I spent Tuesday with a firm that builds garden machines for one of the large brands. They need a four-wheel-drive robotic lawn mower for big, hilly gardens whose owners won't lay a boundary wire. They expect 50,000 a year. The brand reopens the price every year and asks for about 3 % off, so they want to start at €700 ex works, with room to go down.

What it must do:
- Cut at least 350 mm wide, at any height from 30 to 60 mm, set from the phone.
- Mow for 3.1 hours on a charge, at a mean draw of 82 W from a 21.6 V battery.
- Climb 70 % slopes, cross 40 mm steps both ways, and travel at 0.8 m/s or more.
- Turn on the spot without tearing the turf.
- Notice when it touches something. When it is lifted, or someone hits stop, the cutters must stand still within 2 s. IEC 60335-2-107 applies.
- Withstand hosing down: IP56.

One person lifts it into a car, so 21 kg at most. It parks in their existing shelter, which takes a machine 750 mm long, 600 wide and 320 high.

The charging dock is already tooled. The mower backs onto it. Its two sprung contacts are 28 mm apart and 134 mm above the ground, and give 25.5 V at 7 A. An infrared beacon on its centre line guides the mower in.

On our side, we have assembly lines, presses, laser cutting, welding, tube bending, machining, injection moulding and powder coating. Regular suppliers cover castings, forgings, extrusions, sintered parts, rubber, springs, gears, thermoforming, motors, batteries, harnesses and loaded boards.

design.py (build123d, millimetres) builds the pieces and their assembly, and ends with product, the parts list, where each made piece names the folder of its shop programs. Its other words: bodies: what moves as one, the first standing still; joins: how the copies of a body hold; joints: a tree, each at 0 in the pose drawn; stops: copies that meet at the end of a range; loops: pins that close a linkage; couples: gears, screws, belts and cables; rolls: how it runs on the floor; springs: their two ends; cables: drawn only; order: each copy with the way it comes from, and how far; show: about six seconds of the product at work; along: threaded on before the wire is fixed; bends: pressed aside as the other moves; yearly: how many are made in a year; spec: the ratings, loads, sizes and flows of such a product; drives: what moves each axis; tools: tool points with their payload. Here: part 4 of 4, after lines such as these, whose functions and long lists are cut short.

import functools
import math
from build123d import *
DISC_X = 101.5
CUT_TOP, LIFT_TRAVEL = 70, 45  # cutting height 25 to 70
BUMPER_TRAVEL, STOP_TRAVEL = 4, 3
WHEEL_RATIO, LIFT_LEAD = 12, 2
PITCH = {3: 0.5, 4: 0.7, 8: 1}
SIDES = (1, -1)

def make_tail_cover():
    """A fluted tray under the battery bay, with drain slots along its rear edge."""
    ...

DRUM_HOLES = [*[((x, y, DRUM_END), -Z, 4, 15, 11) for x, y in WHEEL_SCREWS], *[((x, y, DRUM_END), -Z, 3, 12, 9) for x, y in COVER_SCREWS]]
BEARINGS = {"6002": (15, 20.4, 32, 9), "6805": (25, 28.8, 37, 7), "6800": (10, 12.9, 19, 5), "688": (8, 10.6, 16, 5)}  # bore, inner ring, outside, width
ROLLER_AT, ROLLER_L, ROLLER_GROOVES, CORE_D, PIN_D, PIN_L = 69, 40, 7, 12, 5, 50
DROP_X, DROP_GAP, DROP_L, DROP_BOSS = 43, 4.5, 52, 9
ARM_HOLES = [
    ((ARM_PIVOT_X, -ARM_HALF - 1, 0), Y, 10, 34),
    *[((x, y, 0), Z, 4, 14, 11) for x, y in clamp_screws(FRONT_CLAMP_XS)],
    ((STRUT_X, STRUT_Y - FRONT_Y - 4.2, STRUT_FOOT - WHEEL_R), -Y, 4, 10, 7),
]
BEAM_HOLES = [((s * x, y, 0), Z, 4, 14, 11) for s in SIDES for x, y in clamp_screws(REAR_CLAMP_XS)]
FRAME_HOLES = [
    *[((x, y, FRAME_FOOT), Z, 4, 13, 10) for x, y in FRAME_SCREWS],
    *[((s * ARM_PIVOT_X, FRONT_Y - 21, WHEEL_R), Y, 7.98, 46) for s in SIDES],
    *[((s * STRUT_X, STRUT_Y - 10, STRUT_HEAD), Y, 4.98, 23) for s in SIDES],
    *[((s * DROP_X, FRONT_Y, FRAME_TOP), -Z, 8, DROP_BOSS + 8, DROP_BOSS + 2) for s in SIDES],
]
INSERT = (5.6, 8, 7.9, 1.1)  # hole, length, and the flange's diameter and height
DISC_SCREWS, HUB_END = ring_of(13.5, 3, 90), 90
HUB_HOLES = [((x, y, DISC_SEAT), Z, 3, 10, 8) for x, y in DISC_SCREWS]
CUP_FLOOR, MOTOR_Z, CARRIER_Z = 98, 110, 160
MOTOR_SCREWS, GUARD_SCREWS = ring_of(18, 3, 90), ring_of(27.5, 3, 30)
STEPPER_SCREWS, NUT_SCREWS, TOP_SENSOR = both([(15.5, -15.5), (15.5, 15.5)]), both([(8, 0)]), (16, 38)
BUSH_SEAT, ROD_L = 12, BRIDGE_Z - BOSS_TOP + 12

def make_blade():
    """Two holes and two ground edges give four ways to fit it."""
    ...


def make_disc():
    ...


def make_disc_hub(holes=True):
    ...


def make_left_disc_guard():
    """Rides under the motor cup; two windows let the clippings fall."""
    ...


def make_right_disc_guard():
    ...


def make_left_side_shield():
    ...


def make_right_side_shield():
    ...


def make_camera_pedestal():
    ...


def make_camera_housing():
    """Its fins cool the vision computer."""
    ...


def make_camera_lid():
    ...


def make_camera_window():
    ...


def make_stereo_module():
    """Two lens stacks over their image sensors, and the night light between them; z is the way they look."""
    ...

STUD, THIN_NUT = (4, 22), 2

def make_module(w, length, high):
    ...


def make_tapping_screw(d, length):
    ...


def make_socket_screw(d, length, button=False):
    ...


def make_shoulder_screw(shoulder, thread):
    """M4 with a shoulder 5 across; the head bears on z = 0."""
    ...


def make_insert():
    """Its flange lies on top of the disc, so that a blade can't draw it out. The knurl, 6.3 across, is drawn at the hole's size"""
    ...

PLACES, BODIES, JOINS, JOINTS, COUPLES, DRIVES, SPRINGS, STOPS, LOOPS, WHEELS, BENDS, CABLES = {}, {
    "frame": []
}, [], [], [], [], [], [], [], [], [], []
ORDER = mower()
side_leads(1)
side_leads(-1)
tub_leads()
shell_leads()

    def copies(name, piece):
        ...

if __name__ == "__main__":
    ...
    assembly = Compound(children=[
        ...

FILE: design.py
        *copies("Tail cover", make_tail_cover()),  # Tail cover
        *copies("Disc", make_disc()),  # Disc
        *copies("Blade", make_blade()),  # Blade
        *copies("Left disc guard", make_left_disc_guard()),  # Left disc guard
        *copies("Tapping screw 3.5x9.5", make_tapping_screw(3.5, 9.5)),  # Tapping screw 3.5x9.5
        *copies("Left side shield", make_left_side_shield()),  # Left side shield
        *copies("Disc hub", make_disc_hub()),  # Disc hub
        *copies("Blade insert", make_insert()),  # Blade insert
        *copies("Blade screw", make_shoulder_screw(1, 6)),  # Blade screw
        *copies("Cap screw M3x8", make_socket_screw(3, 8)),  # Cap screw M3x8
        *copies("Right disc guard", make_right_disc_guard()),  # Right disc guard
        *copies("Right side shield", make_right_side_shield()),  # Right side shield
        *copies("Camera housing", make_camera_housing()),  # Camera housing
        *copies("Camera window", make_camera_window()),  # Camera window
        *copies("Vision computer", make_module(24, 34, 9)),  # Vision computer
        *copies("Stereo module", make_stereo_module()),  # Stereo module
        *copies("Camera lid", make_camera_lid()),  # Camera lid
        *copies("Camera pedestal", make_camera_pedestal()),  # Camera pedestal
        *copies("Tapping screw 3.5x32", make_tapping_screw(3.5, 32)),  # Tapping screw 3.5x32
    ])


def made(material, finish, **more):
    return {"material": material, "finish": finish, **more}


def bought(name, material, finish, grams, **more):
    return {"bought": name, "material": material, "finish": finish, "grams": grams, **more}


def thread(male, d, pitch, start, end):
    return {"male": male, "d": d, "pitch": pitch, "from": start, "to": end}


def tapped(holes, side=1):
    return [
        thread(False, d, PITCH[d], (side * at[0], at[1], at[2]), Vector(side * at[0], at[1], at[2]) + Vector(along) * deep[0])
        for at, along, d, _, *deep in holes if deep
    ]


BLACK, WHITE, ORANGE, RED, GREY, DARK = "#3c3d40 plastic", "#eeeeee plastic", "#f06a10 plastic", "#b3121f plastic", "#8c9094 paint", "#333436 paint"
MOTOR = "frameless hub motor kit, stator 50 x 8, wound for 21.6 V, 0.25 N m, Hall board, thermistor in the winding"
REDUCER = "planetary reducer 56 mm with stepped planets, 12:1, 8 N m, hexagon shaft 12"
CUTTER = "brushless cutter motor 50 x 46, 21.6 V 83 W 2800 rpm, Hall sensors, thermistor, two ball bearings"
CONNECTOR = "sealed circular connector M16, 16 ways, panel socket and angled plug with locking ring"
LIFT_MOTOR, STRUT = "lead screw stepper motor NEMA 17 x 25, Tr8 x 2, 80 long, 0.16 N m, 1 A, with angle encoder board", "coil-over damper, 96 between eyes"
STOP_SWITCH, PANEL_THREAD = "sealed push button 16 mm, two normally closed contacts, 24 V 2 A, 4 N spring return, opens at 0.6 of 3.5 mm", [
    thread(True, 16, 1, (0, 0, 0), (0, 0, -11))
]
SCREWS = {"Tapping": "TAPPING {}", "Cap": "ISO4762 {} with locking patch", "Button": "ISO7380 {} with locking patch"}
MADE = {
    "Chassis": made("PP-GF30", BLACK),
    "Nose cover": made("PP-GF30", BLACK),
    "Tail cover": made("PP-GF30", BLACK),
    "Inner lid": made("PP-GF30", BLACK),
    "Top shell": made("ASA", WHITE),
    "Bumper bar": made("ASA", WHITE),
    "Bumper beam": made("PP-GF30", BLACK),
    "Bumper spring": made("stainless steel 304", "stainless steel"),
    **{
        f"{side} {name}": made(material, finish)
        for side in ("Left", "Right") for name, material, finish in (
            ("flank panel", "ASA", WHITE), ("side guard", "PP", ORANGE), ("lamp lens", "PC", RED),
            ("disc guard", "PP-GF30", "#252527 plastic"), ("side shield", "PP-GF30", BLACK),
        )
    },
    "Left arm": made("aluminium A380", DARK, threads=tapped(ARM_HOLES)),
    "Right arm": made("aluminium A380", DARK, threads=tapped(ARM_HOLES, -1)),
    "Front subframe": made("aluminium A380", "#55585c paint", threads=tapped(FRAME_HOLES)),
    "Rear beam": made("aluminium A380", DARK, threads=tapped(BEAM_HOLES)),
    "Front clamp": made("aluminium A380", DARK),
    "Rear clamp": made("aluminium A380", DARK),
    "Arm boot": made("rubber EPDM", "black rubber"),
    "Strut spring": made("stainless steel 304", "stainless steel"),
    "Axle": made("stainless steel 303", "stainless steel"),
    "Stator cup": made("aluminium A380", "aluminium"),
    "Rotor shaft": made("free-cutting steel 11SMnPb30", "steel"),
    "Hub drum": made("aluminium A380", DARK, threads=tapped(DRUM_HOLES)),
    "Hub cover": made("aluminium A380", "aluminium"),
    "Roller carrier": made("PA6-GF30", BLACK),
    "Roller keeper": made("PA6-GF30", BLACK),
    "Roller": made("rubber NR", "#38383a rubber"),
    "Roller core": made("PA6-GF30", BLACK),
    "Rear rim": made("PA6-GF30", BLACK),
    "Tyre": made("rubber NR", "#38383a rubber"),
    "Wheel cap": made("ASA", "#252527 plastic"),
    "Trim ring": made("ASA", WHITE),
    "Disc": made("PA6-GF30", "#505154 plastic"),
    "Disc hub": made("aluminium A380", "aluminium", threads=tapped(HUB_HOLES)),
    "Blade": made("stainless steel 420", "stainless steel"),
    "Lift carrier": made("aluminium A380", "aluminium"),
    "Lift bridge": made("galvanised steel DX51D", "zinc steel"),
    "Cup wiper": made("rubber NBR", "black rubber"),
    "Battery strap": made("galvanised steel DX51D", "zinc steel"),
    "Camera pedestal": made("aluminium A380", GREY),
    "Camera housing": made("aluminium A380", "#55585c paint"),
    "Camera lid": made("ASA", WHITE),
    "Camera window": made("PC", "#101012 plastic"),
    "Stop button": made("PC", RED),
    "Safety key": made("ASA", RED),
    "Charging panel": made("ASA", "#c8cacc plastic"),
    "Charging contact": made("brass C260", "nickel"),
    "Main board": made("FR4", "green"),
    "Drive board": made("FR4", "green"),
}
BOUGHT = {
    "Stator stack": bought(MOTOR, "laminated silicon steel", "steel", 42),
    "Stator windings": bought(MOTOR, "copper", "copper", 43),
    "Hall board": bought(MOTOR, "FR4", "green", 3),
    "Rotor ring": bought(MOTOR, "steel, neodymium", "nickel", 33),
    "Reducer housing": bought(REDUCER, "steel", "steel", 250),
    "Reducer input": bought(REDUCER, "steel", "steel", 5),
    "Reducer output": bought(REDUCER, "steel", "blackened steel", 70),
    **{f"Bearing {size} {ring} ring": {"bought": f"BEARING {size}-2RS"} for size in BEARINGS for ring in ("inner", "outer")},
    "Rotor wave washer": bought("wave spring washer for a 16 mm bearing, 1.5 free, 15 N at 0.8", "spring steel", "blackened steel", 0.1),
    "Wheel wave washer": bought("wave spring washer for a 25 mm shaft, 1.8 free, 120 N at 0.8", "spring steel", "blackened steel", 0.6),
    "Wheel screw": bought(
        "stainless flanged button screw ISO 7380-2, M4 x 16, with locking patch", "stainless steel 304", "stainless steel", 2,
        threads=[thread(True, 4, 0.7, (0, 0, 0), (0, 0, -16))],
    ),
    "Axle seal": bought("rotary shaft seal 15 x 26 x 7, type A, nbr", "rubber", "black rubber", 5.5),
    "Spindle seal": bought("rotary shaft seal 8 x 22 x 7, type A, nbr", "rubber", "black rubber", 4.5),
    "Cover O-ring": {"bought": "ORING 58.5x1.5"},
    "Contact O-ring": {"bought": "ORING 4x1.5"},
    "Roller pin": {"bought": f"ISO2338 {PIN_D}x{PIN_L}", "finish": "stainless steel"},
    "Pivot pin": bought("stainless hinge pin 8 x 40, knurled at one end", "stainless steel 303", "stainless steel", 16),
    "Strut pin": bought("stainless hinge pin 5 x 16, knurled at one end", "stainless steel 303", "stainless steel", 2.5),
    "Pivot bush": bought(
        "dry-running plastic collar bush, 8 in 10, 5.5 long", "filled pa6 with solid lubricant", "dark grey plastic", 0.37,
    ),
    "Guide bush": bought("sintered bronze bush 8 x 12 x 20", "sintered bronze", "bronze", 8),
    "Guide rod": bought(
        f"hardened and ground shaft 8 h6 x {ROD_L}, one end tapped M4", "hardened shaft steel", "steel", 31,
        threads=[thread(False, 4, 0.7, (0, 0, ROD_L), (0, 0, ROD_L - 10))],
    ),
    "Strut body": bought(STRUT, "aluminium", "black paint", 22),
    "Strut rod": bought(STRUT, "steel", "steel", 20),
    "Strut screw": bought(
        "stainless shoulder screw M4, shoulder 5 x 8.4, with locking patch", "stainless steel 304", "stainless steel", 3,
        threads=[thread(True, 4, 0.7, (0, 0, -8.4), (0, 0, -14.4))],
    ),
    "Blade screw": bought(
        "stainless blade shoulder screw M4, shoulder 5 x 1, with locking patch", "stainless steel 304", "stainless steel", 1.6,
        threads=[thread(True, 4, 0.7, (0, 0, -1), (0, 0, -7))],
    ),
    "Blade insert": bought(
        "flanged brass heat-set insert M4, knurl 6.3 for a 5.6 hole, 8 long", "brass", "brass", 1.3,
        threads=[thread(False, 4, 0.7, (0, 0, 0), (0, 0, INSERT[1] + INSERT[3]))],
    ),
    "Cutter motor": bought(
        CUTTER, "steel, copper", "steel", 330, threads=[thread(False, 3, 0.5, (x, y, 0), (x, y, 6.5)) for x, y in MOTOR_SCREWS],
    ),
    "Cutter rotor": bought(
        CUTTER, "steel, neodymium", "steel", 130, threads=[thread(False, 4, 0.7, (0, 0, HUB_END - MOTOR_Z), (0, 0, HUB_END - MOTOR_Z + 8))],
    ),
    "Lift motor": bought(
        LIFT_MOTOR, "laminated steel", "black paint", 170,
        threads=[thread(False, 3, 0.5, (x, y, 0), (x, y, 4.5)) for x, y in STEPPER_SCREWS],
    ),
    "Lift screw": bought(LIFT_MOTOR, "stainless steel 304", "steel", 35, threads=[thread(True, 8, LIFT_LEAD, (0, 0, 0), (0, 0, 77))]),
    "Lift nut": bought(LIFT_MOTOR, "brass", "brass", 14, threads=[thread(False, 8, LIFT_LEAD, (0, 0, -11.5), (0, 0, 3.5))]),
    "Battery": bought(
        "lithium-ion battery pack 6S3P 21.6 V 12 Ah with protection board and thermistor", "cells in a sleeve", "blue plastic", 1600,
    ),
    "Stereo module": bought("stereo camera module 5 V 1.5 W with night light", "glass, FR4", "#1c1c26 plastic", 35),
    "Vision computer": bought("vision computer module 5 V 4 W", "FR4, aluminium", "green", 25),
    "Satellite receiver": bought(
        "sealed RTK satellite receiver with antenna, 4G, Wi-Fi and Bluetooth radios, 5 V 2 W", "ceramic, FR4", "grey plastic", 85,
    ),
    "Ultrasonic sensor": bought("sealed ultrasonic sensor 40 kHz 5 V with pulse output", "aluminium, rubber", "#2a2b2e plastic", 6),
    "Rain sensor": bought("rain sensor with two stainless electrodes, 5 V", "PBT", "black plastic", 3),
    "Keypad": bought("sealed keypad with four keys, 5 V", "silicone, PET", "#d5d6d8 plastic", 8),
    "Hall switch": bought("sealed Hall switch 5 V, open collector, trimmed to close at 33 mT and open at 28", "PBT", "black plastic", 2),
    "Drop switch": bought(
        "sealed Hall switch in a barrel M8 x 1, 5 V, open collector, trimmed to close at 33 mT and open at 28", "stainless steel 303",
        "stainless steel", 12, threads=[thread(True, 8, 1, (0, 0, 0), (0, 0, DROP_L))],
    ),
    "Thin nut M8x1": {"bought": "ISO4035 M8x1", "finish": "stainless steel"},
    "Dock receiver": bought("sealed infrared docking receiver 5 V, left and right eye, serial output", "PC", "#101012 plastic", 4),
    "Magnet": {"bought": "MAGNET 6x3"},
    "Lamp module": bought("potted red LED module 5 V 0.5 W with logic input", "PC", "clear", 3),
    "Stop switch": bought(STOP_SWITCH, "PBT", "black plastic", 8, threads=PANEL_THREAD),
    "Stop plunger": bought(STOP_SWITCH, "PBT", "black plastic", 1),
    "Key switch": bought("sealed safety key socket 16 mm with detent, two contacts, 24 V 2 A", "PBT", "black plastic", 7, threads=PANEL_THREAD),
    "Lid connector": bought(CONNECTOR, "PBT", "black plastic", 9, threads=PANEL_THREAD),
    "Lid plug": bought(CONNECTOR, "PBT", "black plastic", 20),
    "Loom junction": bought("overmoulded cable junction IP67, one 16-core lead to nine", "PA6, copper", "black plastic", 16),
    "Panel nut": bought(
        "thin panel nut M16x1, hexagon 19, 2.5 thick, brass", "brass", "nickel", 2.6,
        threads=[thread(False, 16, 1, (0, 0, 0), (0, 0, 2.5))],
    ),
    "Vent": bought(
        "screw-in membrane vent M12 x 1.5, IP67, with its O-ring", "PA6", "grey plastic", 2,
        threads=[thread(True, 12, 1.5, (0, 0, 0), (0, 0, -8))],
    ),
    "Vent nut": bought(
        "thin panel nut M12x1.5, hexagon 15, 2.8 thick, brass", "brass", "nickel", 2,
        threads=[thread(False, 12, 1.5, (0, 0, 0), (0, 0, 2.8))],
    ),
    "Grommet": bought("split sealing grommet IP66 for a 20 mm hole and a 5.5 mm cable", "rubber", "black rubber", 4),
    "Small grommet": bought("split sealing grommet IP66 for a 12 mm hole and a 3 mm cable", "rubber", "black rubber", 1.5),
    "Axle lead seal": bought("silicone wire seal for a 7 mm bore and a 5.5 mm cable", "silicone", "black rubber", 0.2),
    "Lead seal": bought("silicone wire seal for a 6 mm bore and a 4 mm cable", "silicone", "black rubber", 0.2),
    "Lid seal": bought("closed-cell EPDM sponge cord 4 x 3, ends bonded", "foam", "black rubber", 6),
    "Battery pad": bought("self-adhesive EPDM sponge tape 15 x 3, 50 long", "foam", "black rubber", 0.4),
    "Sealing screw M3x8": bought(
        "stainless sealing screw M3 x 8, O-ring under its socket head, with locking patch", "stainless steel 304", "stainless steel", 0.9,
        threads=[thread(True, 3, 0.5, (0, 0, 0), (0, 0, -8))],
    ),
    "Contact stud": {"bought": f"STUD M{STUD[0]}x{STUD[1]}", "material": "phosphor bronze", "finish": "nickel"},
    "Thin nut M4": {"bought": "ISO4035 M4", "material": "brass", "finish": "nickel"},
    "Ring terminal": bought("bare ring terminal 2.5 mm2, M4", "copper, tinned", "tin", 1.2),
    "Lock nut M4": {"bought": "ISO10511 M4", "finish": "stainless steel"},
    "Washer M4": {"bought": "ISO7089 M4", "finish": "stainless steel"},
    **{
        name: {"bought": SCREWS[name.split()[0]].format(name.split()[-1]), "finish": "stainless steel"}
        for name in PLACES if name.split()[0] in SCREWS
    },
}

SPEC = {"size": [690, 513, 273], "grams": 18600, "volts": 21.6, "watts": 82, "ip": 56, "run_hours": 3.1}

product = {
    "name": "Four-wheel-drive robotic lawn mower",
    "yearly": 50000,
    "pieces": {**{name: {"folder": name.lower().replace(" ", "_"), **piece} for name, piece in MADE.items()}, **BOUGHT},
    "bodies": BODIES,
    "joins": JOINS,
    "joints": JOINTS,
    "stops": STOPS,
    "loops": LOOPS,
    "couples": COUPLES,
    "drives": DRIVES,
    "springs": SPRINGS,
    "bends": BENDS,
    "cables": CABLES,
    "order": ORDER,
    "rolls": {"along": [0, -1, 0], "wheels": WHEELS},
    "tools": [{"on": f"Disc-{k + 1}", "at": [s * DISC_X, 0, CUT_TOP], "payload_kg": 0} for k, s in enumerate(SIDES)],
    "spec": SPEC,
    "show": [
        {"move": {"lift": -40, "left disc": 720, "right disc": -720}, "seconds": 1.5},
        {"move": {"roll": 500, "left disc": 2880, "right disc": -2880}, "seconds": 2.5, "steady": True},
        {"move": {"bumper": BUMPER_TRAVEL, "left arm": 5, "left disc": 3240, "right disc": -3240}, "seconds": 0.6},
        {"move": {"roll": 150, "bumper": 0, "left arm": 0, "lift": 0, "left disc": 3960, "right disc": -3960}, "seconds": 1.6},
    ],
}
